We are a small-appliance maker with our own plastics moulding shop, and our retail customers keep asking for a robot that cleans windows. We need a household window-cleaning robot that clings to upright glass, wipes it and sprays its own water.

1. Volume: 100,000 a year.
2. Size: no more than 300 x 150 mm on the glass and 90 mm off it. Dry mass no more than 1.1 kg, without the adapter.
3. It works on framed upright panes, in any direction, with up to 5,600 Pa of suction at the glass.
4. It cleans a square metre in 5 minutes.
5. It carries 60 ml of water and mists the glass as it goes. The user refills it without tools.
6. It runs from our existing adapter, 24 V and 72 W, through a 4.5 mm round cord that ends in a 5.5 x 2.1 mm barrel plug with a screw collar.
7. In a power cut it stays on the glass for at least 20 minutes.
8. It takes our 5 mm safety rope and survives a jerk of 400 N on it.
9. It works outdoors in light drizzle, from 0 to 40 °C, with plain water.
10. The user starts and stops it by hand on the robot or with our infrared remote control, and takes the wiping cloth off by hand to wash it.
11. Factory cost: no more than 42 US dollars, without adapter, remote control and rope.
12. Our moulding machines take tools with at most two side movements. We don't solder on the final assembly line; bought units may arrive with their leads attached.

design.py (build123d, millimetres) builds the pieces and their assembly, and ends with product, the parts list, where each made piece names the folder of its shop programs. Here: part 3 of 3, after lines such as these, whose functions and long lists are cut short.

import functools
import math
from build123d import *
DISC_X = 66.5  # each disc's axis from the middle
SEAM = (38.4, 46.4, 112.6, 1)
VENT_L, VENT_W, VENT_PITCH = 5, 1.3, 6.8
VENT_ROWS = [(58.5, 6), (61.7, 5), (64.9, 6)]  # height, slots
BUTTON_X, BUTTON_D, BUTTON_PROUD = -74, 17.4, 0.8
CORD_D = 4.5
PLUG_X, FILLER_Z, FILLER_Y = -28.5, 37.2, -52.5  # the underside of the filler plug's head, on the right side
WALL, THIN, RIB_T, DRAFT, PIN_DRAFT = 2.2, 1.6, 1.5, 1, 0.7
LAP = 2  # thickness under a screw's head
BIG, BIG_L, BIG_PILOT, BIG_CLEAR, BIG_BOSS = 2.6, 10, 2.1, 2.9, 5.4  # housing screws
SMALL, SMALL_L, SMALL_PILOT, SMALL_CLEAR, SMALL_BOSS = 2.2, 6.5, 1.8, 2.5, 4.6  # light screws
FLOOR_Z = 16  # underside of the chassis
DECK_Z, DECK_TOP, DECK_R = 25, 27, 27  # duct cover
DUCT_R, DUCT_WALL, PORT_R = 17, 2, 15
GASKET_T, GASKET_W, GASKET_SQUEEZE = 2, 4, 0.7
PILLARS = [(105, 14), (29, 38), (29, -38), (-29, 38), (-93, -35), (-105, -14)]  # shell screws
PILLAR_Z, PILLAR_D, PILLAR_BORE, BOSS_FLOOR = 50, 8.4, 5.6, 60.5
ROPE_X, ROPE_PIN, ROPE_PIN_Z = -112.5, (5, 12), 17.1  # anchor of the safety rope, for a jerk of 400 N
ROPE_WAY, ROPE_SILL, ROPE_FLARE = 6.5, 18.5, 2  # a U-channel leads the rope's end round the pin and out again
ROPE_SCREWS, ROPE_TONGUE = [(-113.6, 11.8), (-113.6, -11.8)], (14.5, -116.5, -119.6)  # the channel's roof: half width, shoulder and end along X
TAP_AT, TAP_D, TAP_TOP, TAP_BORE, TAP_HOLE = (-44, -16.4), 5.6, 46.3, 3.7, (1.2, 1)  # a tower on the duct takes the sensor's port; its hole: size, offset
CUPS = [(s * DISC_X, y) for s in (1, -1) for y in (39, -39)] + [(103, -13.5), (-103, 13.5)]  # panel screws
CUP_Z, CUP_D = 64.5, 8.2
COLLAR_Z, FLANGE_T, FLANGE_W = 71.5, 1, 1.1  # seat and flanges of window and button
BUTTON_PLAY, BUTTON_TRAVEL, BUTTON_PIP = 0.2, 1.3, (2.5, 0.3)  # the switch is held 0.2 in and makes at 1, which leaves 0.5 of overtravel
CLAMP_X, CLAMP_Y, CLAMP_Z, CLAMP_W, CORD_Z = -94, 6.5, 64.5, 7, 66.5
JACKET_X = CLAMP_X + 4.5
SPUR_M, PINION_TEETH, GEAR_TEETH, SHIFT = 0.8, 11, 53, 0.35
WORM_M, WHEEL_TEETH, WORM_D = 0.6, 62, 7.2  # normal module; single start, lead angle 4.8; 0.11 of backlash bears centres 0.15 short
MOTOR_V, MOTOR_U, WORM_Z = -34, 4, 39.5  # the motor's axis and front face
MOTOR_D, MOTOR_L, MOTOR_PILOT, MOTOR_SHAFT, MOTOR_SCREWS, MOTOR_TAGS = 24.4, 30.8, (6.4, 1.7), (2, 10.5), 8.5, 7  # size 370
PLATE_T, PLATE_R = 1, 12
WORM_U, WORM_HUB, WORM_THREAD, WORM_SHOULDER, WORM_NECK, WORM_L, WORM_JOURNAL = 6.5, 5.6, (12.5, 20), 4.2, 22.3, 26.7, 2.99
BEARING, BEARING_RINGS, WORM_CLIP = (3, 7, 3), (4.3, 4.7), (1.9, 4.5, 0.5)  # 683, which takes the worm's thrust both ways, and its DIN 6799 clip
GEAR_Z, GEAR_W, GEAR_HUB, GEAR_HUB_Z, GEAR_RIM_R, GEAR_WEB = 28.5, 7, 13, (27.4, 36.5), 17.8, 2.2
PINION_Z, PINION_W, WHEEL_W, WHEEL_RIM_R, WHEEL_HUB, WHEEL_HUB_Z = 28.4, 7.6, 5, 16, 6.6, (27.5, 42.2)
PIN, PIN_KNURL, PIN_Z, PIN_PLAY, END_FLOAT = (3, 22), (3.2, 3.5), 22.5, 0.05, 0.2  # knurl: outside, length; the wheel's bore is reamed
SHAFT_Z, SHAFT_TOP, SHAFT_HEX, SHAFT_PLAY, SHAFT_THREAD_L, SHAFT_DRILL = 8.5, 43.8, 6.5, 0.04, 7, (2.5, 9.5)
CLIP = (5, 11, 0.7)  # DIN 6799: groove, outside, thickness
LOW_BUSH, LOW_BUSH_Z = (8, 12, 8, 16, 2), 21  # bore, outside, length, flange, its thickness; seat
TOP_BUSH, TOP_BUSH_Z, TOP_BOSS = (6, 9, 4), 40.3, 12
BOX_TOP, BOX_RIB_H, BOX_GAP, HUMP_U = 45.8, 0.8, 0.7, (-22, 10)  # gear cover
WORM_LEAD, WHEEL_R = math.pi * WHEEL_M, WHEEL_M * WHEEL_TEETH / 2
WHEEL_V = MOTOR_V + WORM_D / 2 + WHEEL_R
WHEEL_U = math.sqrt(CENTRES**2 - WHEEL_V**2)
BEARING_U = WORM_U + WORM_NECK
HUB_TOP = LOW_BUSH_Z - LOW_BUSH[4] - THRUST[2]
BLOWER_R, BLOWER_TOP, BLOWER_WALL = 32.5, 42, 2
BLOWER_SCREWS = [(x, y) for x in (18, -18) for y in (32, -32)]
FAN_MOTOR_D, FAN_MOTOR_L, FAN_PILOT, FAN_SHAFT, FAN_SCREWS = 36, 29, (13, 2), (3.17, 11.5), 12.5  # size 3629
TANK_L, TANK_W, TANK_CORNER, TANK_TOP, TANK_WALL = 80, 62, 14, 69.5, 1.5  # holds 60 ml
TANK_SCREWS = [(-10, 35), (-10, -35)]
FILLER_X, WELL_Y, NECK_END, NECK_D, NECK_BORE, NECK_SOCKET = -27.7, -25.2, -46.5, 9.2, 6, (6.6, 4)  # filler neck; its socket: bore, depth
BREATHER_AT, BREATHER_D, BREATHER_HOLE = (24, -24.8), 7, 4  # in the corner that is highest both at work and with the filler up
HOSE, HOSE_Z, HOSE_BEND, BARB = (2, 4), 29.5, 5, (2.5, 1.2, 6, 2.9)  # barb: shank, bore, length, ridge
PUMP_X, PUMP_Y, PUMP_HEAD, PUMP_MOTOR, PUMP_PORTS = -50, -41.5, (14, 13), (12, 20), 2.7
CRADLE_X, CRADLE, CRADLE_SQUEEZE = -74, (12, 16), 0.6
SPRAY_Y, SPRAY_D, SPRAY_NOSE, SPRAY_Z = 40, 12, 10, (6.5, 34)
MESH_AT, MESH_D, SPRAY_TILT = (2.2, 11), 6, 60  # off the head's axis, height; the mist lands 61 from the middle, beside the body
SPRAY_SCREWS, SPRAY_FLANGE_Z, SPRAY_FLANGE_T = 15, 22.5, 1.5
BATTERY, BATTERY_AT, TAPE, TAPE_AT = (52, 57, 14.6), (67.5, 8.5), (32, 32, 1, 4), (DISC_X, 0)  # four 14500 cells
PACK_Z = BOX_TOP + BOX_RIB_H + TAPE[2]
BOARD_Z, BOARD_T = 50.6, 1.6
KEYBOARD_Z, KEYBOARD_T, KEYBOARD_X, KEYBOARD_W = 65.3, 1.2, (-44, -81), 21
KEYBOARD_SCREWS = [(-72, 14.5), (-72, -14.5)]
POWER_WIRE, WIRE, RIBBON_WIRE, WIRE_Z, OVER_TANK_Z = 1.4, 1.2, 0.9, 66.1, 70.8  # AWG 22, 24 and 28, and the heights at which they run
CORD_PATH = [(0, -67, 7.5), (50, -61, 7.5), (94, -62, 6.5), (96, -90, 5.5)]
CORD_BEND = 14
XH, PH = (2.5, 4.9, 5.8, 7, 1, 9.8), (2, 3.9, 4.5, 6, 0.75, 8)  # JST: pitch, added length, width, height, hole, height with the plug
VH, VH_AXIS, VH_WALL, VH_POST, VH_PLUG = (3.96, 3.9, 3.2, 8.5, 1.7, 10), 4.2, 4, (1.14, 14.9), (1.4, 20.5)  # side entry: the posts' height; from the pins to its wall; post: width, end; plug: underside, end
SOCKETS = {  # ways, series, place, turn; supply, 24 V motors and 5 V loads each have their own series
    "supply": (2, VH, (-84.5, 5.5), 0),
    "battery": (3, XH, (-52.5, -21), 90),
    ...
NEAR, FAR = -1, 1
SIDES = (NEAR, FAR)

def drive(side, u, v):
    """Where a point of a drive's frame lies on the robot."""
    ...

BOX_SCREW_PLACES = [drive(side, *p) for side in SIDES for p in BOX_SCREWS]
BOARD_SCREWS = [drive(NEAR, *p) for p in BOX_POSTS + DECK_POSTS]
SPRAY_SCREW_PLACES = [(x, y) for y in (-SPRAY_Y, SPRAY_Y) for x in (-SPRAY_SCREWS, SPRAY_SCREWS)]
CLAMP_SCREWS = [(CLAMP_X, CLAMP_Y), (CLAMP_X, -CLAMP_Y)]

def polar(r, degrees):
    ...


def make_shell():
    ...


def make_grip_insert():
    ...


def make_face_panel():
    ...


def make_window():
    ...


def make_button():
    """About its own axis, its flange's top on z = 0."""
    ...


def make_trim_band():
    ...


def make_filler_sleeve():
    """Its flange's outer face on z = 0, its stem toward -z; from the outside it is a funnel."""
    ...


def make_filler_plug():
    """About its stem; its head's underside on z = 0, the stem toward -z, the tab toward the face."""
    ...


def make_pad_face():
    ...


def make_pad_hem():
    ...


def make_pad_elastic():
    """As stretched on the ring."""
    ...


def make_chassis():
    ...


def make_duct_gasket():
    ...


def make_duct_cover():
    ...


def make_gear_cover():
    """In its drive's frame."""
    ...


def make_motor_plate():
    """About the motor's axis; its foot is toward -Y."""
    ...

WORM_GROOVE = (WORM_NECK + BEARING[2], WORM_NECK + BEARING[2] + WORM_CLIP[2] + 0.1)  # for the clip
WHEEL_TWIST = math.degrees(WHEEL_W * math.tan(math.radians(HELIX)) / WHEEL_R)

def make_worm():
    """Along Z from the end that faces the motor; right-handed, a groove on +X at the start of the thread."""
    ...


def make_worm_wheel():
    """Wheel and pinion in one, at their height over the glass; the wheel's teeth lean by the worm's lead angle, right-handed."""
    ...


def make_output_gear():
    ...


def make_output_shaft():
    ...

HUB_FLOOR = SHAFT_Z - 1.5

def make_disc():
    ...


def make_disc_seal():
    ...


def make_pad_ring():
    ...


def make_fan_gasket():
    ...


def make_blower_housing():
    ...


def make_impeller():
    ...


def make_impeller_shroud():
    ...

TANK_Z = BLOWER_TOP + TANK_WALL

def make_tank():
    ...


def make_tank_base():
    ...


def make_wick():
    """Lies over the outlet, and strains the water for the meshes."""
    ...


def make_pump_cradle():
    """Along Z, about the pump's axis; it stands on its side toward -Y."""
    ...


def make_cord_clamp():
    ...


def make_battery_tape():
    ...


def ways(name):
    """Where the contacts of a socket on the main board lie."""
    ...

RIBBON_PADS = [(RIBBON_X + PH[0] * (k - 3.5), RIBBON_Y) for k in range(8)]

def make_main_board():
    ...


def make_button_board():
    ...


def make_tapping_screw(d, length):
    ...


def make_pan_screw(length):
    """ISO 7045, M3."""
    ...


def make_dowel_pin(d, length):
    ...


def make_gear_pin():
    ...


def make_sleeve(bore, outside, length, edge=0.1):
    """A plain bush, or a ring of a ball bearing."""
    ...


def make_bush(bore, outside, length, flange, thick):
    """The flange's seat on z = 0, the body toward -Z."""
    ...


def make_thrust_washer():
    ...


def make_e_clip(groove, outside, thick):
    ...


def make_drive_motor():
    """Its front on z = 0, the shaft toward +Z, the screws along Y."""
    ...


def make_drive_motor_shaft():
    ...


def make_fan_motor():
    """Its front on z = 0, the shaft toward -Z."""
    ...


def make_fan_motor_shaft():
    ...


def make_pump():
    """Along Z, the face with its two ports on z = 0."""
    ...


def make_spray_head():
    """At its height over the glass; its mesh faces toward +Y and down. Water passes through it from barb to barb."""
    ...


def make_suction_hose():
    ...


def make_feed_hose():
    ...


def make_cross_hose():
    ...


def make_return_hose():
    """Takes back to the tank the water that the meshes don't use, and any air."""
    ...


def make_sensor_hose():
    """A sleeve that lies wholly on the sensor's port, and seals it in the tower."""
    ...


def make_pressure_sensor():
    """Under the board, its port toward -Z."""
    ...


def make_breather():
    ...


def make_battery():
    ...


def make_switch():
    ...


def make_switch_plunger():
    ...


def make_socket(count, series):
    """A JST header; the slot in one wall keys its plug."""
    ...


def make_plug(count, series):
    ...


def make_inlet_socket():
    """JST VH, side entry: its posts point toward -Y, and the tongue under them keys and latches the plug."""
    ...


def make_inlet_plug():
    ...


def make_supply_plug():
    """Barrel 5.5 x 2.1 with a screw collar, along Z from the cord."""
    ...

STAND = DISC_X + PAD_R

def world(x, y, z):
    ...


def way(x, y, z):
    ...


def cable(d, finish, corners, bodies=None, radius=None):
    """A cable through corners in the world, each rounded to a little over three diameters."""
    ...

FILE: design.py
def leads(socket, d, colours, routes, level=WIRE_Z):
    """Wires that follow their routes, and then drop from that level into the plug of a socket."""
    top = BOARD_Z + BOARD_T + SOCKETS[socket][1][5]
    return [cable(d, f"{colour} plastic", [world(*p) for p in (*route, (x, y, level), (x, y, top))]) for colour, route, (x, y) in zip(colours, routes, ways(socket))]


def harness():
    """Every lead inside the robot. The cord's cores and the ribbon lie in loops, so that the shell lifts 50 mm before they are unplugged."""
    pair, tag_x, tag_z = ("red", "black"), DISC_X + MOTOR_U - MOTOR_L - 1.5, WORM_Z + 0.2
    inner, outer, lane = -MOTOR_V - MOTOR_TAGS, -MOTOR_V + MOTOR_TAGS, TANK_W / 2 + 1.2
    pack_top, pump_x = PACK_Z + BATTERY[2], PUMP_X - PUMP_HEAD[0] - PUMP_MOTOR[1] - 1
    ribbon_z, loop_z, loop_y = KEYBOARD_Z - RIBBON_WIRE / 2, BOARD_Z + BOARD_T + VH_AXIS, -33
    each = lambda socket: [(k, *p) for k, p in enumerate(ways(socket))]
    return [
        *[cable(POWER_WIRE, f"{pair[k]} plastic", [world(*p) for p in ((JACKET_X, 1.6 * k - 0.8, CORD_Z), (JACKET_X + 4.9 + 1.6 * k, 1.6 * k - 0.8, CORD_Z), (x, loop_y, WIRE_Z), (x, loop_y, loop_z), (x, y - VH_PLUG[1], loop_z))])
          for k, x, y in each("supply")],
        *leads("battery", POWER_WIRE, ("red", "white", "black"), [[(46, 1.5 * k - 12, pack_top), (46, 1.5 * k - 12, OVER_TANK_Z), (20, 1.5 * k - 23.5, OVER_TANK_Z), (-30, 1.5 * k - 23.5, OVER_TANK_Z)] for k, x, y in each("battery")], OVER_TANK_Z),
        *leads("fan", POWER_WIRE, ("red", "black", "blue", "yellow"), [[(*polar(FAN_MOTOR_D / 2 - 0.6, 170 - 5.5 * k), OVER_TANK_Z), (-33, y, OVER_TANK_Z)] for k, x, y in each("fan")], OVER_TANK_Z),
        *leads("near motor", WIRE, pair, [[(-tag_x, outer, tag_z), (-tag_x, outer, 54), (-44, 35, WIRE_Z), (ways("near motor")[0][0], 30, WIRE_Z)],
                                          [(-tag_x, inner, tag_z), (-tag_x, inner, WIRE_Z), (ways("near motor")[1][0], inner, WIRE_Z)]]),
        *leads("far motor", WIRE, pair, [[(tag_x, -v, tag_z), (tag_x, -v, z), (32, -lane, z), (-22, -lane, z), (-38, y, WIRE_Z)] for (k, x, y), v, z in zip(each("far motor"), (outer, inner), (56, 54))]),
        *leads("pump", WIRE, pair, [[(pump_x, PUMP_Y + (2 * k - 1) * PUMP_PORTS, HOSE_Z + 0.2), (pump_x, PUMP_Y + (2 * k - 1) * PUMP_PORTS, BOARD_Z), (pump_x - 0.5, y, WIRE_Z)] for k, x, y in each("pump")]),
        *leads("left spray", WIRE, pair, [[(3 * k - 1.5, SPRAY_Y - 1, SPRAY_Z[1]), (3 * k - 1.5, SPRAY_Y - 1, 47), (-12, lane + 0.4, 56 + 1.5 * k), (-64, lane + 0.4, 56 + 1.5 * k), (-75, y, WIRE_Z)] for k, x, y in each("left spray")]),
        *leads("right spray", WIRE, pair, [[(3 * k - 1.5, 1 - SPRAY_Y, SPRAY_Z[1]), (3 * k - 1.5, 1 - SPRAY_Y, 46 + 1.5 * k), (-12, -lane - 1.5, 48.5 + 1.5 * k), (1.3 * k - 35.5, -lane - 1.5, 48.5 + 1.5 * k), (-42, -30 - 1.5 * k, WIRE_Z)] for k, x, y in each("right spray")]),
        # the ribbon is soldered flat under the button board and tacked there with glue
        *leads("button", RIBBON_WIRE, ["white"] * 8, [[(x, y, ribbon_z), (x, 13, ribbon_z), (x, 13, loop_z), (x, -5, loop_z), (x, -15, ribbon_z - 1)] for x, y in RIBBON_PADS], ribbon_z - 1),
    ]


if __name__ == "__main__":
    upright = Location(Plane((0, 0, STAND), x_dir=(0, 0, 1), z_dir=(0, -1, 0)))
    at = lambda x, y, z=0: upright * Pos(x, y, z)
    drives = [at(side * DISC_X, 0) * Rot(0, 0, 0 if side == FAR else 180) for side in SIDES]
    motors = [d * Location(Plane((MOTOR_U, MOTOR_V, WORM_Z), x_dir=(0, 1, 0), z_dir=(1, 0, 0))) for d in drives]
    pump_at = lambda x: upright * Location(Plane((x, PUMP_Y, HOSE_Z), x_dir=(0, 1, 0), z_dir=(1, 0, 0)))
    socket_at = lambda name: at(*SOCKETS[name][2], BOARD_Z + BOARD_T) * Rot(0, 0, SOCKETS[name][3])
    flipped = Rot(180, 0, 0)
    pairs, small_pairs = ([name for name, (count, kind, *_) in SOCKETS.items() if (count, kind) == (2, series)] for series in (XH, PH))

    mesh = math.degrees(math.atan2(WHEEL_V, WHEEL_U))  # the pinion's tooth stands in a gap of the gear, the wheel's in the worm's groove
    gear_turn, wheel_turn = mesh + 180 / GEAR_TEETH, mesh + 180
    tooth_u = WHEEL_U - WHEEL_R * math.radians((-90 - wheel_turn - WHEEL_TWIST / 2) % (360 / WHEEL_TEETH))
    worm_turn = (WORM_U + WORM_THREAD[0] - tooth_u) / WORM_LEAD * 360 % 360

    big, small = make_tapping_screw(BIG, BIG_L), make_tapping_screw(SMALL, SMALL_L)
    short_m3, long_m3, pin, worm_clip = make_pan_screw(4), make_pan_screw(6), make_gear_pin(), make_e_clip(*WORM_CLIP)
    inner_ring, outer_ring = make_sleeve(BEARING[0], BEARING_RINGS[0], BEARING[2]), make_sleeve(BEARING_RINGS[1], *BEARING[1:])
    grip, gear_cover, plate, worm, wheel, gear, shaft = make_grip_insert(), make_gear_cover(), make_motor_plate(), make_worm(), make_worm_wheel(), make_output_gear(), make_output_shaft()
    disc, seal, ring, pad, hem, elastic = make_disc(), make_disc_seal(), make_pad_ring(), make_pad_face(), make_pad_hem(), make_pad_elastic()
    low_bush, top_bush, washer, clip, motor, motor_shaft = make_bush(*LOW_BUSH), make_sleeve(*TOP_BUSH, 0.3), make_thrust_washer(), make_e_clip(*CLIP), make_drive_motor(), make_drive_motor_shaft()
    socket_2, plug_2, small_socket, small_plug, spray_head = make_socket(2, XH), make_plug(2, XH), make_socket(2, PH), make_plug(2, PH), make_spray_head()
    spindles = [d * Rot(0, 0, gear_turn) for d in drives]
    cord_end = Location(Plane(CORD_PATH[-1], z_dir=(CORD_PATH[-1][0] - CORD_PATH[-2][0], CORD_PATH[-1][1] - CORD_PATH[-2][1], 0)))

    assembly = Compound(children=[
        upright * make_shell(),  # Shell-1
        upright * make_face_panel(),  # Face panel-1
        upright * make_trim_band(),  # Trim band-1
        *[upright * Rot(0, 0, turn) * grip for turn in (0, 180)],  # Grip insert
        upright * make_window(),  # Window-1
        at(BUTTON_X, 0, COLLAR_Z) * make_button(),  # Button-1
        at(FILLER_X, FILLER_Y, FILLER_Z) * Rot(90, 0, 0) * make_filler_sleeve(),  # Filler sleeve-1
        at(FILLER_X, FILLER_Y, FILLER_Z) * Rot(90, 0, 0) * make_filler_plug(),  # Filler plug-1
        upright * make_chassis(),  # Chassis-1
        at(0, 0, DECK_Z - GASKET_T) * make_duct_gasket(),  # Duct gasket-1
        upright * make_duct_cover(),  # Duct cover-1
        at(ROPE_X, 0, ROPE_PIN_Z) * make_dowel_pin(*ROPE_PIN),  # Rope pin-1
        *[d * gear_cover for d in drives],  # Gear cover
        *[d * Pos(0, 0, LOW_BUSH_Z) * flipped * low_bush for d in drives],  # Lower bush
        *[d * Pos(0, 0, TOP_BUSH_Z) * top_bush for d in drives],  # Upper bush
        *[d * Pos(WHEEL_U, WHEEL_V, PIN_Z) * pin for d in drives],  # Gear pin
        *[m * motor for m in motors],  # Drive motor
        *[m * motor_shaft for m in motors],  # Drive motor shaft
        *[m * plate for m in motors],  # Motor plate
        *[m * Pos(0, y, PLATE_T) * short_m3 for m in motors for y in (-MOTOR_SCREWS, MOTOR_SCREWS)],  # Motor screw
        *[m * Pos(0, 0, WORM_U - MOTOR_U) * Rot(0, 0, worm_turn) * worm for m in motors],  # Worm
        *[m * Pos(0, 0, BEARING_U - MOTOR_U) * inner_ring for m in motors],  # Worm bearing inner ring
        *[m * Pos(0, 0, BEARING_U - MOTOR_U) * outer_ring for m in motors],  # Worm bearing outer ring
        *[m * Pos(0, 0, WORM_U - MOTOR_U + WORM_GROOVE[0] + 0.05) * worm_clip for m in motors],  # Worm clip
        *[d * Pos(WHEEL_U, WHEEL_V) * Rot(0, 0, wheel_turn) * wheel for d in drives],  # Worm wheel
        *[s * gear for s in spindles],  # Output gear
        *[s * shaft for s in spindles],  # Output shaft
        *[d * Pos(0, 0, GEAR_HUB_Z[1] + 0.02) * clip for d in drives],  # E-clip
        *[s * Pos(0, 0, HUB_TOP) * washer for s in spindles],  # Thrust washer
        *[s * disc for s in spindles],  # Disc
        *[s * seal for s in spindles],  # Disc seal
        *[s * ring for s in spindles],  # Pad ring
        *[d * pad for d in drives],  # Pad face
        *[d * hem for d in drives],  # Pad hem
        *[d * elastic for d in drives],  # Pad elastic
        *[s * Pos(0, 0, HUB_FLOOR) * flipped * long_m3 for s in spindles],  # Hub screw
        *[at(x, 0, BLOWER_TOP - BLOWER_WALL) * flipped * long_m3 for x in (-FAN_SCREWS, FAN_SCREWS)],  # Hub screw
        at(0, 0, DECK_TOP) * make_fan_gasket(),  # Fan gasket-1
        upright * make_blower_housing(),  # Blower housing-1
        at(0, 0, BLOWER_TOP) * make_fan_motor(),  # Fan motor-1
        at(0, 0, BLOWER_TOP) * make_fan_motor_shaft(),  # Fan motor shaft-1
        upright * make_impeller(),  # Impeller-1
        upright * make_impeller_shroud(),  # Impeller shroud-1
        upright * make_tank(),  # Tank-1
        upright * make_tank_base(),  # Tank base-1
        at(0, 0, TANK_Z) * make_wick(),  # Wick-1
        at(*BREATHER_AT, TANK_TOP) * make_breather(),  # Breather-1
        pump_at(PUMP_X) * make_pump(),  # Pump-1
        pump_at(CRADLE_X) * make_pump_cradle(),  # Pump cradle-1
        *[at(0, side * SPRAY_Y) * Rot(0, 0, 90 - 90 * side) * spray_head for side in SIDES],  # Spray head
        upright * make_suction_hose(),  # Suction hose-1
        upright * make_feed_hose(),  # Feed hose-1
        upright * make_cross_hose(),  # Cross hose-1
        upright * make_return_hose(),  # Return hose-1
        at(*TAP_AT) * make_sensor_hose(),  # Sensor hose-1
        at(*TAPE_AT, BOX_TOP + BOX_RIB_H) * make_battery_tape(),  # Battery tape-1
        at(*BATTERY_AT, PACK_Z) * make_battery(),  # Battery-1
        at(0, 0, BOARD_Z) * make_main_board(),  # Main board-1
        at(*TAP_AT, BOARD_Z) * make_pressure_sensor(),  # Pressure sensor-1
        *[socket_at(name) * socket_2 for name in pairs],  # Two-way socket
        *[socket_at(name) * plug_2 for name in pairs],  # Two-way plug
        *[socket_at(name) * small_socket for name in small_pairs],  # Small socket
        *[socket_at(name) * small_plug for name in small_pairs],  # Small plug
        socket_at("supply") * make_inlet_socket(),  # Inlet socket-1
        socket_at("supply") * make_inlet_plug(),  # Inlet plug-1
        socket_at("battery") * make_socket(3, XH),  # Battery socket-1
        socket_at("battery") * make_plug(3, XH),  # Battery plug-1
        socket_at("fan") * make_socket(4, XH),  # Fan socket-1
        socket_at("fan") * make_plug(4, XH),  # Fan plug-1
        socket_at("button") * make_socket(8, PH),  # Ribbon socket-1
        socket_at("button") * make_plug(8, PH),  # Ribbon plug-1
        at(0, 0, KEYBOARD_Z) * make_button_board(),  # Button board-1
        at(BUTTON_X, 0, KEYBOARD_Z + KEYBOARD_T) * make_switch(),  # Switch-1
        at(BUTTON_X, 0, KEYBOARD_Z + KEYBOARD_T) * make_switch_plunger(),  # Switch plunger-1
        at(CLAMP_X, 0, CLAMP_Z) * make_cord_clamp(),  # Cord clamp-1
        cord_end * make_supply_plug(),  # Supply plug-1
        *[at(*p, DECK_TOP + LAP) * big for p in BOX_SCREW_PLACES + BLOWER_SCREWS],  # Housing screw
        *[at(*p, PILLAR_Z - LAP) * flipped * big for p in PILLARS],  # Housing screw
        *[at(*p, SPRAY_FLANGE_Z + SPRAY_FLANGE_T) * small for p in SPRAY_SCREW_PLACES],  # Small screw
        *[at(*p, TANK_Z) * small for p in TANK_SCREWS],  # Small screw
        *[at(*p, BOARD_Z + BOARD_T) * small for p in BOARD_SCREWS],  # Small screw
        *[at(*p, KEYBOARD_Z) * flipped * small for p in KEYBOARD_SCREWS],  # Small screw
        *[at(*p, CLAMP_Z - LAP) * flipped * small for p in CLAMP_SCREWS],  # Small screw
        *[at(*p, CUP_Z - LAP) * flipped * small for p in CUPS],  # Small screw

        *[at(*p, DECK_TOP) * small for p in ROPE_SCREWS],  # Small screw
    ])

    WHITE, LILAC, BLACK, GREY = "#f3f0ec plastic", "#a892d6 plastic", "black plastic", "#938e89 fabric"
    made = lambda name, material, finish, **more: {name: {"folder": name.lower().replace(" ", "_"), "material": material, "finish": finish, **more}}
    unit = lambda name, bought, material, finish, grams, **more: {name: {"bought": bought, "material": material, "finish": finish, "grams": grams, **more}}
    m3 = lambda start, end: {"male": False, "d": 3, "pitch": 0.5, "from": start, "to": end}
    some = lambda name, first, last: [f"{name}-{k}" for k in range(first, last + 1)]
    put = lambda copies, come_from, travel, **more: {"put": [copies] if isinstance(copies, str) else copies, "from": come_from, "travel": travel, **more}
    group = lambda name, first, *steps: {"group": name, "steps": [{"put": [first] if isinstance(first, str) else first}, *steps]}
    ABOVE, BELOW, BOTH = way(0, 0, 1), way(0, 0, -1), ((1, "near", NEAR), (2, "far", FAR))
    DRIVE_MOTOR = "brushed DC motor 370, 24 V, 10300 rpm free, 10 mN m at 0.5 A and 8300 rpm, knurled shaft, with suppression capacitor"
    FAN_MOTOR = "brushless fan motor 3629 with speed-controlled driver, ball bearings, knurled shaft and thermal cut-out, 24 V 46 W, 35000 rpm, wound for 2500 rpm/V so that it makes 27000 rpm on 12 V, input limited to 1.9 A"
    TACT = "long-travel tactile switch with rubber dome, 6 x 6 x 5, makes at 1.0, overtravel 0.6, surface mount, 5 N"
    SPRAY = "ultrasonic mesh spray head with its 110 kHz driver, 5 V 1.5 W, 1 ml/min, two barbs"
    SILICONE_HOSE = "silicone hose 2 x 4"

    product = {
        "name": "Twin-disc window cleaning robot",
        "yearly": 100000,
        "pieces": {
            **made("Shell", "PC-ABS", WHITE), **made("Face panel", "PC-ABS", WHITE), **made("Trim band", "ABS", LILAC), **made("Grip insert", "ABS", "#aaa39b plastic"),
            **made("Window", "PC", "#1d1a17 plastic"), **made("Button", "ABS", LILAC), **made("Filler plug", "silicone", "#a892d6 rubber"), **made("Filler sleeve", "silicone", "white rubber"),
            **made("Chassis", "ABS", BLACK), **made("Duct gasket", "foam", "dark grey foam"), **made("Duct cover", "ABS", BLACK), **made("Gear cover", "ABS", BLACK),
            **made("Motor plate", "galvanised steel DX51D", "zinc steel"), **made("Worm", "brass C360", "brass"),
            **made("Worm wheel", "acetal (POM)", "white plastic"), **made("Output gear", "acetal (POM)", "#e6dfc8 plastic"),  # both meshes and the gear pin run in 1 g of PTFE grease for plastic gears
            **made("Output shaft", "stainless steel 304", "stainless steel", threads=[m3([0, 0, SHAFT_Z], [0, 0, SHAFT_Z + SHAFT_THREAD_L])]),
            **made("Disc", "ABS", BLACK), **made("Disc seal", "silicone", "grey rubber"), **made("Pad ring", "PP", BLACK),
            **made("Pad face", "fabric", GREY), **made("Pad hem", "fabric", GREY),
            **made("Fan gasket", "foam", "dark grey foam"), **made("Blower housing", "ABS", BLACK),
            **made("Impeller", "PA6-GF30", "dark grey plastic"), **made("Impeller shroud", "PA6-GF30", "dark grey plastic"),
            **made("Tank", "PP", "#dfe6ea plastic"), **made("Tank base", "PP", "#dfe6ea plastic"), **made("Wick", "felt", "white felt"), **made("Pump cradle", "rubber EPDM", "black rubber"),
            **made("Cord clamp", "PA6", "white plastic"), **made("Battery tape", "foam", "white foam"),
            **made("Main board", "FR4", "green"), **made("Button board", "FR4", "green"),
            **unit("Drive motor", DRIVE_MOTOR, "steel", "zinc steel", 51, threads=[m3([0, y, 0], [0, y, -3.5]) for y in (-MOTOR_SCREWS, MOTOR_SCREWS)]),
            **unit("Drive motor shaft", DRIVE_MOTOR, "steel", "steel", 1),
            **unit("Fan motor", FAN_MOTOR, "galvanised steel", "zinc steel", 112, threads=[m3([x, 0, 0], [x, 0, 5]) for x in (-FAN_SCREWS, FAN_SCREWS)]),
            **unit("Fan motor shaft", FAN_MOTOR, "stainless steel 420", "stainless steel", 2.5),
            **unit("Lower bush", "flanged sintered bush 8 x 12 x 8, flange 16 x 2", "sintered bronze SINT-A50, oil-soaked", "bronze", 4.5),
            **unit("Upper bush", "sintered bronze bush 6 x 9 x 4", "sintered bronze SINT-A50, oil-soaked", "bronze", 0.9),
            "Worm bearing inner ring": {"bought": "BEARING 683"}, "Worm bearing outer ring": {"bought": "BEARING 683"}, "Worm clip": {"bought": "DIN6799 1.9"},
            **unit("Pad elastic", "knitted elastic tape 5 x 0.8, a loop of 240 that stretches to 420", "fabric", GREY, 0.8, flexible=True),
            **unit("Gear pin", "ground steel gear shaft 3 x 22, knurled at one end", "steel", "steel", 1.2),
            **unit("Thrust washer", "shim ring 8 x 14 x 1, stainless steel, DIN 988", "stainless steel", "stainless steel", 0.8),
            **unit("Pump", "micro diaphragm water pump 5 V 1 W, 30 ml/min", "POM", "white plastic", 13),
            **unit("Spray head", SPRAY, "ABS", "white plastic", 4), **unit("Return hose", SILICONE_HOSE, "silicone", "clear", 0.4, flexible=True),
            **unit("Suction hose", SILICONE_HOSE, "silicone", "clear", 0.6, flexible=True), **unit("Feed hose", SILICONE_HOSE, "silicone", "clear", 0.5, flexible=True),
            **unit("Cross hose", SILICONE_HOSE, "silicone", "clear", 1.3, flexible=True), **unit("Sensor hose", "silicone hose 2.5 x 3.5", "silicone", "clear", 0.1, flexible=True),
            **unit("Breather", "PTFE vent membrane 7 mm, high flow, 25 l/min a cm2 at 70 mbar, for welding", "PTFE", "white plastic", 0.02),
            **unit("Battery", "lithium-ion pack 4S 14500, 14.8 V 650 mAh, with protection board and thermistor", "lithium cells in PVC sleeve", "#1650c8 plastic", 80),
            **unit("Pressure sensor", "gauge pressure sensor XGZP6859D, -10 to 10 kPa, 3.3 V", "PPS", BLACK, 0.4),
            **unit("Switch", TACT, "pa6", BLACK, 0.25), **unit("Switch plunger", TACT, "pom", "grey plastic", 0.03),
            **unit("Two-way socket", "JST B2B-XH-A header, 3 A", "pa6", "white plastic", 0.25), **unit("Two-way plug", "JST XHP-2 plug with crimp contacts, 3 A", "pa6", "white plastic", 0.2),
            **unit("Small socket", "JST B2B-PH-K header, 2 A", "pa6", "white plastic", 0.15), **unit("Small plug", "JST PHR-2 plug with crimp contacts, 2 A", "pa6", "white plastic", 0.1),
            **unit("Inlet socket", "JST B2PS-VH header, 10 A", "pa6", "white plastic", 0.8), **unit("Inlet plug", "JST VHR-2N plug with crimp contacts, 10 A", "pa6", "white plastic", 0.8),
            **unit("Battery socket", "JST B3B-XH-A header, 3 A", "pa6", "white plastic", 0.35), **unit("Battery plug", "JST XHP-3 plug with crimp contacts, 3 A", "pa6", "white plastic", 0.3),
            **unit("Fan socket", "JST B4B-XH-A header, 3 A", "pa6", "white plastic", 0.45), **unit("Fan plug", "JST XHP-4 plug with crimp contacts, 3 A", "pa6", "white plastic", 0.4),
            **unit("Ribbon socket", "JST B8B-PH-K header, 2 A", "pa6", "white plastic", 0.4), **unit("Ribbon plug", "JST PHR-8 plug with crimp contacts, 2 A", "pa6", "white plastic", 0.4),
            **unit("Supply plug", "DC barrel plug 5.5 x 2.1 with screw collar, 24 V 5 A, moulded on the cord", "PVC", "#ddd8d0 plastic", 7),
            "Rope pin": {"bought": "ISO2338 5x12", "material": "stainless steel"}, "E-clip": {"bought": "DIN6799 5"},
            "Motor screw": {"bought": "ISO7045 M3x4"}, "Hub screw": {"bought": "ISO7045 M3x6", "material": "stainless steel"},  # both with a nylon locking patch
            "Housing screw": {"bought": "TAPPING 2.6x10"}, "Small screw": {"bought": "TAPPING 2.2x6.5"},
        },
        "bodies": {},
        "joins": [
            *[[f"Grip insert-{k}", "Shell-1", "weld"] for k in (1, 2)], ["Window-1", "Face panel-1", "weld"],
            ["Filler sleeve-1", "Shell-1", "press"], ["Filler sleeve-1", "Tank base-1", "press"], ["Filler plug-1", "Filler sleeve-1", "press"],
            ["Tank-1", "Tank base-1", "weld"], ["Breather-1", "Tank-1", "weld"],
            ["Duct gasket-1", "Duct cover-1", "glue"],
            ["Pump-1", "Pump cradle-1", "press"], ["Pump cradle-1", "Chassis-1", "press"],
            # hoses are stretched over barbs and ports, the seals over the discs' collars, and each plug has a detent in its header
            ["Suction hose-1", "Tank base-1", "press"], ["Suction hose-1", "Pump-1", "press"], ["Feed hose-1", "Pump-1", "press"], ["Feed hose-1", "Spray head-1", "press"],
            ["Cross hose-1", "Spray head-1", "press"], ["Cross hose-1", "Spray head-2", "press"], ["Return hose-1", "Spray head-2", "press"], ["Return hose-1", "Tank base-1", "press"],
            ["Sensor hose-1", "Duct cover-1", "press"], ["Sensor hose-1", "Pressure sensor-1", "press"],
            ["Battery tape-1", "Gear cover-2", "glue"], ["Battery-1", "Battery tape-1", "glue"],
            ["Impeller-1", "Fan motor shaft-1", "press"], ["Impeller shroud-1", "Impeller-1", "weld"],
            ["Switch-1", "Button board-1", "solder"], ["Pressure sensor-1", "Main board-1", "solder"],
            *[join for name, count in (("Two-way", len(pairs)), ("Small", len(small_pairs)), ("Inlet", 1), ("Battery", 1), ("Fan", 1), ("Ribbon", 1)) for k in range(1, count + 1)
              for join in ([f"{name} socket-{k}", "Main board-1", "solder"], [f"{name} plug-{k}", f"{name} socket-{k}", "press"])],
            *[join for k in (1, 2) for join in (
                [f"Worm bearing outer ring-{k}", "Duct cover-1", "press"], [f"Pad elastic-{k}", f"Pad hem-{k}", "sew"],
                [f"Lower bush-{k}", "Duct cover-1", "press"], [f"Upper bush-{k}", f"Gear cover-{k}", "press"], [f"Gear pin-{k}", "Duct cover-1", "press"],
                [f"Worm-{k}", f"Drive motor shaft-{k}", "press"], [f"Disc seal-{k}", f"Disc-{k}", "press"], [f"Pad ring-{k}", f"Disc-{k}", "snap"], [f"Pad hem-{k}", f"Pad face-{k}", "sew"])],
        ],
        "joints": [
            {"name": "near disc", "type": "hinge", "on": "near pad", "moves": "frame", "at": world(-DISC_X, 0, DECK_Z), "axis": ABOVE},
            {"name": "far disc", "type": "hinge", "on": "frame", "moves": "far pad", "at": world(DISC_X, 0, DECK_Z), "axis": ABOVE},
            {"name": "fan", "type": "hinge", "on": "frame", "moves": "impeller", "at": world(0, 0, BLOWER_TOP), "axis": ABOVE},
            *[{"name": f"{end} wheel", "type": "hinge", "on": "frame", "moves": f"{end} wheel", "at": world(*drive(side, WHEEL_U, WHEEL_V), WORM_Z), "axis": ABOVE} for _, end, side in BOTH],
            *[{"name": f"{end} worm", "type": "hinge", "on": "frame", "moves": f"{end} worm", "at": world(*drive(side, WHEEL_U, MOTOR_V), WORM_Z), "axis": way(side, 0, 0)} for _, end, side in BOTH],
            {"name": "button", "type": "slide", "on": "frame", "moves": "button", "at": world(BUTTON_X, 0, COLLAR_Z), "axis": BELOW, "range": [0, BUTTON_TRAVEL]},
            {"name": "switch", "type": "slide", "on": "frame", "moves": "plunger", "at": world(BUTTON_X, 0, KEYBOARD_Z), "axis": BELOW, "range": [0, BUTTON_TRAVEL]},
        ],
        "stops": [{"joint": "button", "at": 0, "between": ["Button-1", "Face panel-1"]}, {"joint": "button", "at": BUTTON_TRAVEL, "between": ["Button-1", "Switch-1"]}],
        "followers": [{"joint": "switch", "between": ["Switch plunger-1", "Button-1"], "toward": -1}],  # the switch's own spring returns the button
        "couples": [couple for k, end, side in BOTH for couple in (
            {"follows": f"{end} wheel", "drive": f"{end} disc", "ratio": -side * GEAR_TEETH / PINION_TEETH, "between": [f"Worm wheel-{k}", f"Output gear-{k}"]},
            {"follows": f"{end} worm", "drive": f"{end} wheel", "ratio": -WHEEL_TEETH, "between": [f"Worm-{k}", f"Worm wheel-{k}"]})],
        "drives": [
            # 10 mN m x 299 x 0.49 (greased worm, which locks itself) x 0.95 (spur) x 0.93 (bearings and seal) = 1.29 N m; a pad at 5600 Pa and friction 0.5 takes 1.24
            *[{"joint": f"{end} disc", "by": [f"Drive motor-{k}", f"Drive motor shaft-{k}"], "rated": 1.25, "peak": 2, "speed": 166} for k, end, _ in BOTH],
            {"joint": "fan", "by": ["Fan motor-1", "Fan motor shaft-1"], "rated": 0.01, "peak": 0.016, "speed": 210000},  # peak: while it runs up
        ],
        "tools": [{"on": "Tank-1", "at": world(0, 0, (TANK_Z + TANK_TOP) / 2), "payload_kg": 0.06}],
        "balances": True,
        "stands": False, "mounted": ["Pad face-1"],  # suction holds both pads to the glass, and they take turns as the pivot
        # Rails: 24 V 3 A from the outside adapter, by the cord, a 10 A plug and a 4 A fuse; 14.8 V 2 A from the battery in a power cut, through its 3 A fuse, changeover diode and switch;
        # 5 V 2 A from the main board's converter; 3.3 V 0.1 A from its regulator. A CN3795 charges the battery with 0.19 A to 16.7 V and ends the charge; it rests while the robot walks, so the robot starts only on a full pack.
        # Fan motor: 24 V 1.9 A at most, its own driver, speed and tacho lines to the controller; four leads to the fan socket. On the battery, down to 12 V, it holds 3400 Pa at 27000 rpm with 21 W.
        # Drive motors: 24 V 0.5 A, held to 0.77 A, one DRV8870 with a shunt each; a pair to the near and to the far motor socket. The controller reads both shunts: it finds the frame,
        # eases the fan on glass that drags more than 1.1 N m, and stops a motor that stays over its rating. One disc scrubs while the pivot creeps at a third of the volts, held to 0.57 A,
        # so that the adapter gives 1.9 + 0.77 + 0.19 + 0.13 (5 V loads) = 3 A at most.
        # Pump: 5 V 0.2 A, a MOSFET; it sends water through both heads and back to the tank, at under 1 kPa. Spray heads: 5 V 0.3 A, a MOSFET each, the leading one on; a pair each to their sockets.
        # Button, lamps and infrared receiver: 3.3 V, by the ribbon; on the button the controller brakes both bridges and stops the spray, and the fan runs on.
        # Gyro and pressure sensor: 3.3 V, on the main board's I2C bus. When the pressure shows a leak, the controller stops the swing and backs that pad off it.
        "cables": [
            cable(CORD_D, "#d9d2c8 fabric", [world(JACKET_X, 0, CORD_Z), *CORD_PATH], ["frame", "frame", "near pad", "near pad", "near pad"], CORD_BEND),
            *harness(),
        ],
        "order": [
            {"put": ["Chassis-1"]},
            put(some("Spray head", 1, 2), ABOVE, 45), put(some("Small screw", 1, 4), ABOVE, 35),
            group("pump", "Pump-1", put("Pump cradle-1", way(-1, 0, 0), 25)), put("@pump", ABOVE, 35),
            group("duct cover", "Duct cover-1", put(some("Lower bush", 1, 2), BELOW, 15), put(some("Gear pin", 1, 2), ABOVE, 30), put("Duct gasket-1", BELOW, 10)),
            put("Rope pin-1", ABOVE, 35), put("@duct cover", ABOVE, 35), put(some("Small screw", 21, 22), ABOVE, 30),
            *[step for k, end, side in BOTH for step in (
                group(f"{end} spindle", f"Output shaft-{k}", put(f"Output gear-{k}", ABOVE, 20), put(f"E-clip-{k}", way(-side, 0, 0), 30)),
                put(f"@{end} spindle", ABOVE, 45),
                group(f"{end} motor", [f"Drive motor-{k}", f"Drive motor shaft-{k}"], put(f"Motor plate-{k}", way(side, 0, 0), 15),
                      put(some("Motor screw", 2 * k - 1, 2 * k), way(side, 0, 0), 15), put(f"Worm-{k}", way(side, 0, 0), 15),
                      put([f"Worm bearing inner ring-{k}", f"Worm bearing outer ring-{k}"], way(side, 0, 0), 10), put(f"Worm clip-{k}", way(0, -side, 0), 10)),
                put(f"@{end} motor", ABOVE, 30),
                put(f"Worm wheel-{k}", ABOVE, 25, lead=round(360 * WHEEL_W / WHEEL_TWIST), at=world(*drive(side, WHEEL_U, WHEEL_V), WORM_Z)),  # it turns a little as it meets the worm; then the gears are greased
                group(f"{end} cover", f"Gear cover-{k}", put(f"Upper bush-{k}", BELOW, 20)),
                put(f"@{end} cover", ABOVE, 30), put(some("Housing screw", 3 * k - 2, 3 * k), ABOVE, 40))],
            put("Fan gasket-1", ABOVE, 30),
            group("impeller", "Impeller-1", put("Impeller shroud-1", BELOW, 10)),
            group("blower", "Blower housing-1", put(["Fan motor-1", "Fan motor shaft-1"], ABOVE, 25), put(some("Hub screw", 3, 4), BELOW, 25), put("@impeller", BELOW, 20)),
            put("@blower", ABOVE, 30), put(some("Housing screw", 7, 10), ABOVE, 60),
            {"put": ["Feed hose-1", "Cross hose-1", "Suction hose-1", "Return hose-1"], "in_place": "threaded"},  # bent by hand and pushed onto their barbs, the tank's two before it goes in
            group("tank", "Tank base-1", put("Wick-1", ABOVE, 10), put("Tank-1", ABOVE, 10), put("Breather-1", ABOVE, 10)), put("@tank", ABOVE, 45), put(some("Small screw", 5, 6), ABOVE, 40),
            put("Battery tape-1", ABOVE, 30), put("Battery-1", ABOVE, 30),
            group("main board", "Main board-1", put("Pressure sensor-1", BELOW, 10), put("Sensor hose-1", BELOW, 10),
                  put([*some("Two-way socket", 1, len(pairs)), *some("Small socket", 1, len(small_pairs)), "Inlet socket-1", "Battery socket-1", "Fan socket-1", "Ribbon socket-1"], ABOVE, 10)),
            put("@main board", ABOVE, 35), put(some("Small screw", 7, 10), ABOVE, 30),
            put([*some("Two-way plug", 1, len(pairs)), *some("Small plug", 1, len(small_pairs)), "Battery plug-1", "Fan plug-1", "Ribbon plug-1"], ABOVE, 25),
            {"put": ["Inlet plug-1"], "path": [way(0, -8, 0), way(0, 0, 20)]},  # the cord's and the ribbon's go in last, under the lifted shell
            put("Trim band-1", ABOVE, 50),
            group("button board", "Button board-1", put(["Switch-1", "Switch plunger-1"], ABOVE, 10)),
            group("face", "Face panel-1", put("Window-1", BELOW, 15), put("Button-1", BELOW, 15), put("@button board", BELOW, 15), put(some("Small screw", 11, 12), BELOW, 15),
                  put("Cord clamp-1", BELOW, 15), put(some("Small screw", 13, 14), BELOW, 15)),
            group("shell", "Shell-1", put("Grip insert-1", way(0, -1, 0), 15), put("Grip insert-2", way(0, 1, 0), 15), put("@face", ABOVE, 15), put(some("Small screw", 15, 20), BELOW, 40)),
            put("@shell", ABOVE, 50), put(some("Housing screw", 11, 16), BELOW, 55), put("Filler sleeve-1", way(0, -1, 0), 20), put("Filler plug-1", way(0, -1, 0), 25),
            put(some("Thrust washer", 1, 2), BELOW, 15),
            *[step for k, end, _ in BOTH for step in (
                group(f"{end} disc", f"Disc-{k}", put(f"Disc seal-{k}", ABOVE, 10)), put(f"@{end} disc", BELOW, 20), put(f"Hub screw-{k}", BELOW, 15),
                group(f"{end} pad", f"Pad ring-{k}", put(f"Pad face-{k}", BELOW, 10), put(f"Pad elastic-{k}", ABOVE, 10), put(f"Pad hem-{k}", ABOVE, 10)),
                put(f"@{end} pad", BELOW, 20))],  # face, hem and elastic are sewn first, then stretched over the ring
            put("Supply plug-1", [0, 0, 1], 20),  # moulded on the cord, which is laid in before its clamp
        ],
        "show": [
            {"move": {"button": BUTTON_TRAVEL}, "seconds": 0.3}, {"light": True, "seconds": 0.3}, {"move": {"button": 0, "fan": 720}, "seconds": 0.4},
            {"move": {"near disc": 28, "far disc": -240, "fan": 3600}, "seconds": 1.3},
            {"move": {"near disc": -28, "far disc": 240, "fan": 9000}, "seconds": 2.6},
            {"move": {"near disc": 0, "far disc": 0, "fan": 11880}, "seconds": 1.3},
        ],
        "spec": {
            "grams": 980, "volts": 24, "watts": 72,
            "flows": [{"of": "air", "bar": 0.056, "in": world(-DISC_X, PORT_R - 3, FLOOR_Z + 1), "out": world(VENT_PITCH / 2, SEAM[0] + WALL, VENT_ROWS[0][0])},  # under the room's pressure as far as the impeller
                      {"of": "water", "bar": 0.2, "in": world(*BREATHER_AT, TANK_Z + 5), "out": world(0, SPRAY_Y, MESH_AT[1] + 3), "bore": 1}],
            "loads": [{"joint": "far disc", "newton_metres": 1.25}, {"joint": "near disc", "newton_metres": 1.25},
                      {"on": "Rope pin-1", "newtons": 400, "way": way(-1, 0, 0), "at": world(ROPE_X, 0, (ROPE_SILL + DECK_Z) / 2)}],
        },
    }
    turning = ("Output shaft", "Output gear", "E-clip", "Thrust washer", "Disc", "Disc seal", "Pad ring", "Pad face", "Pad hem", "Pad elastic", "Hub screw")
    moving = {
        "near pad": [*[f"{name}-1" for name in turning], "Supply plug-1"],
        "far pad": [f"{name}-2" for name in turning],
        "impeller": ["Impeller-1", "Impeller shroud-1", "Fan motor shaft-1"],
        "button": ["Button-1"], "plunger": ["Switch plunger-1"],
        **{f"{end} wheel": [f"Worm wheel-{k}"] for k, end, _ in BOTH},
        **{f"{end} worm": [f"{name}-{k}" for name in ("Worm", "Drive motor shaft", "Worm bearing inner ring", "Worm clip")] for k, end, _ in BOTH},
    }

    def copies(steps):
        return [c for step in steps for c in (copies(step["steps"]) if "group" in step else step["put"]) if not c.startswith("@")]

    product["bodies"] = {**moving, "frame": [c for c in copies(product["order"]) if not any(c in body for body in moving.values())]}
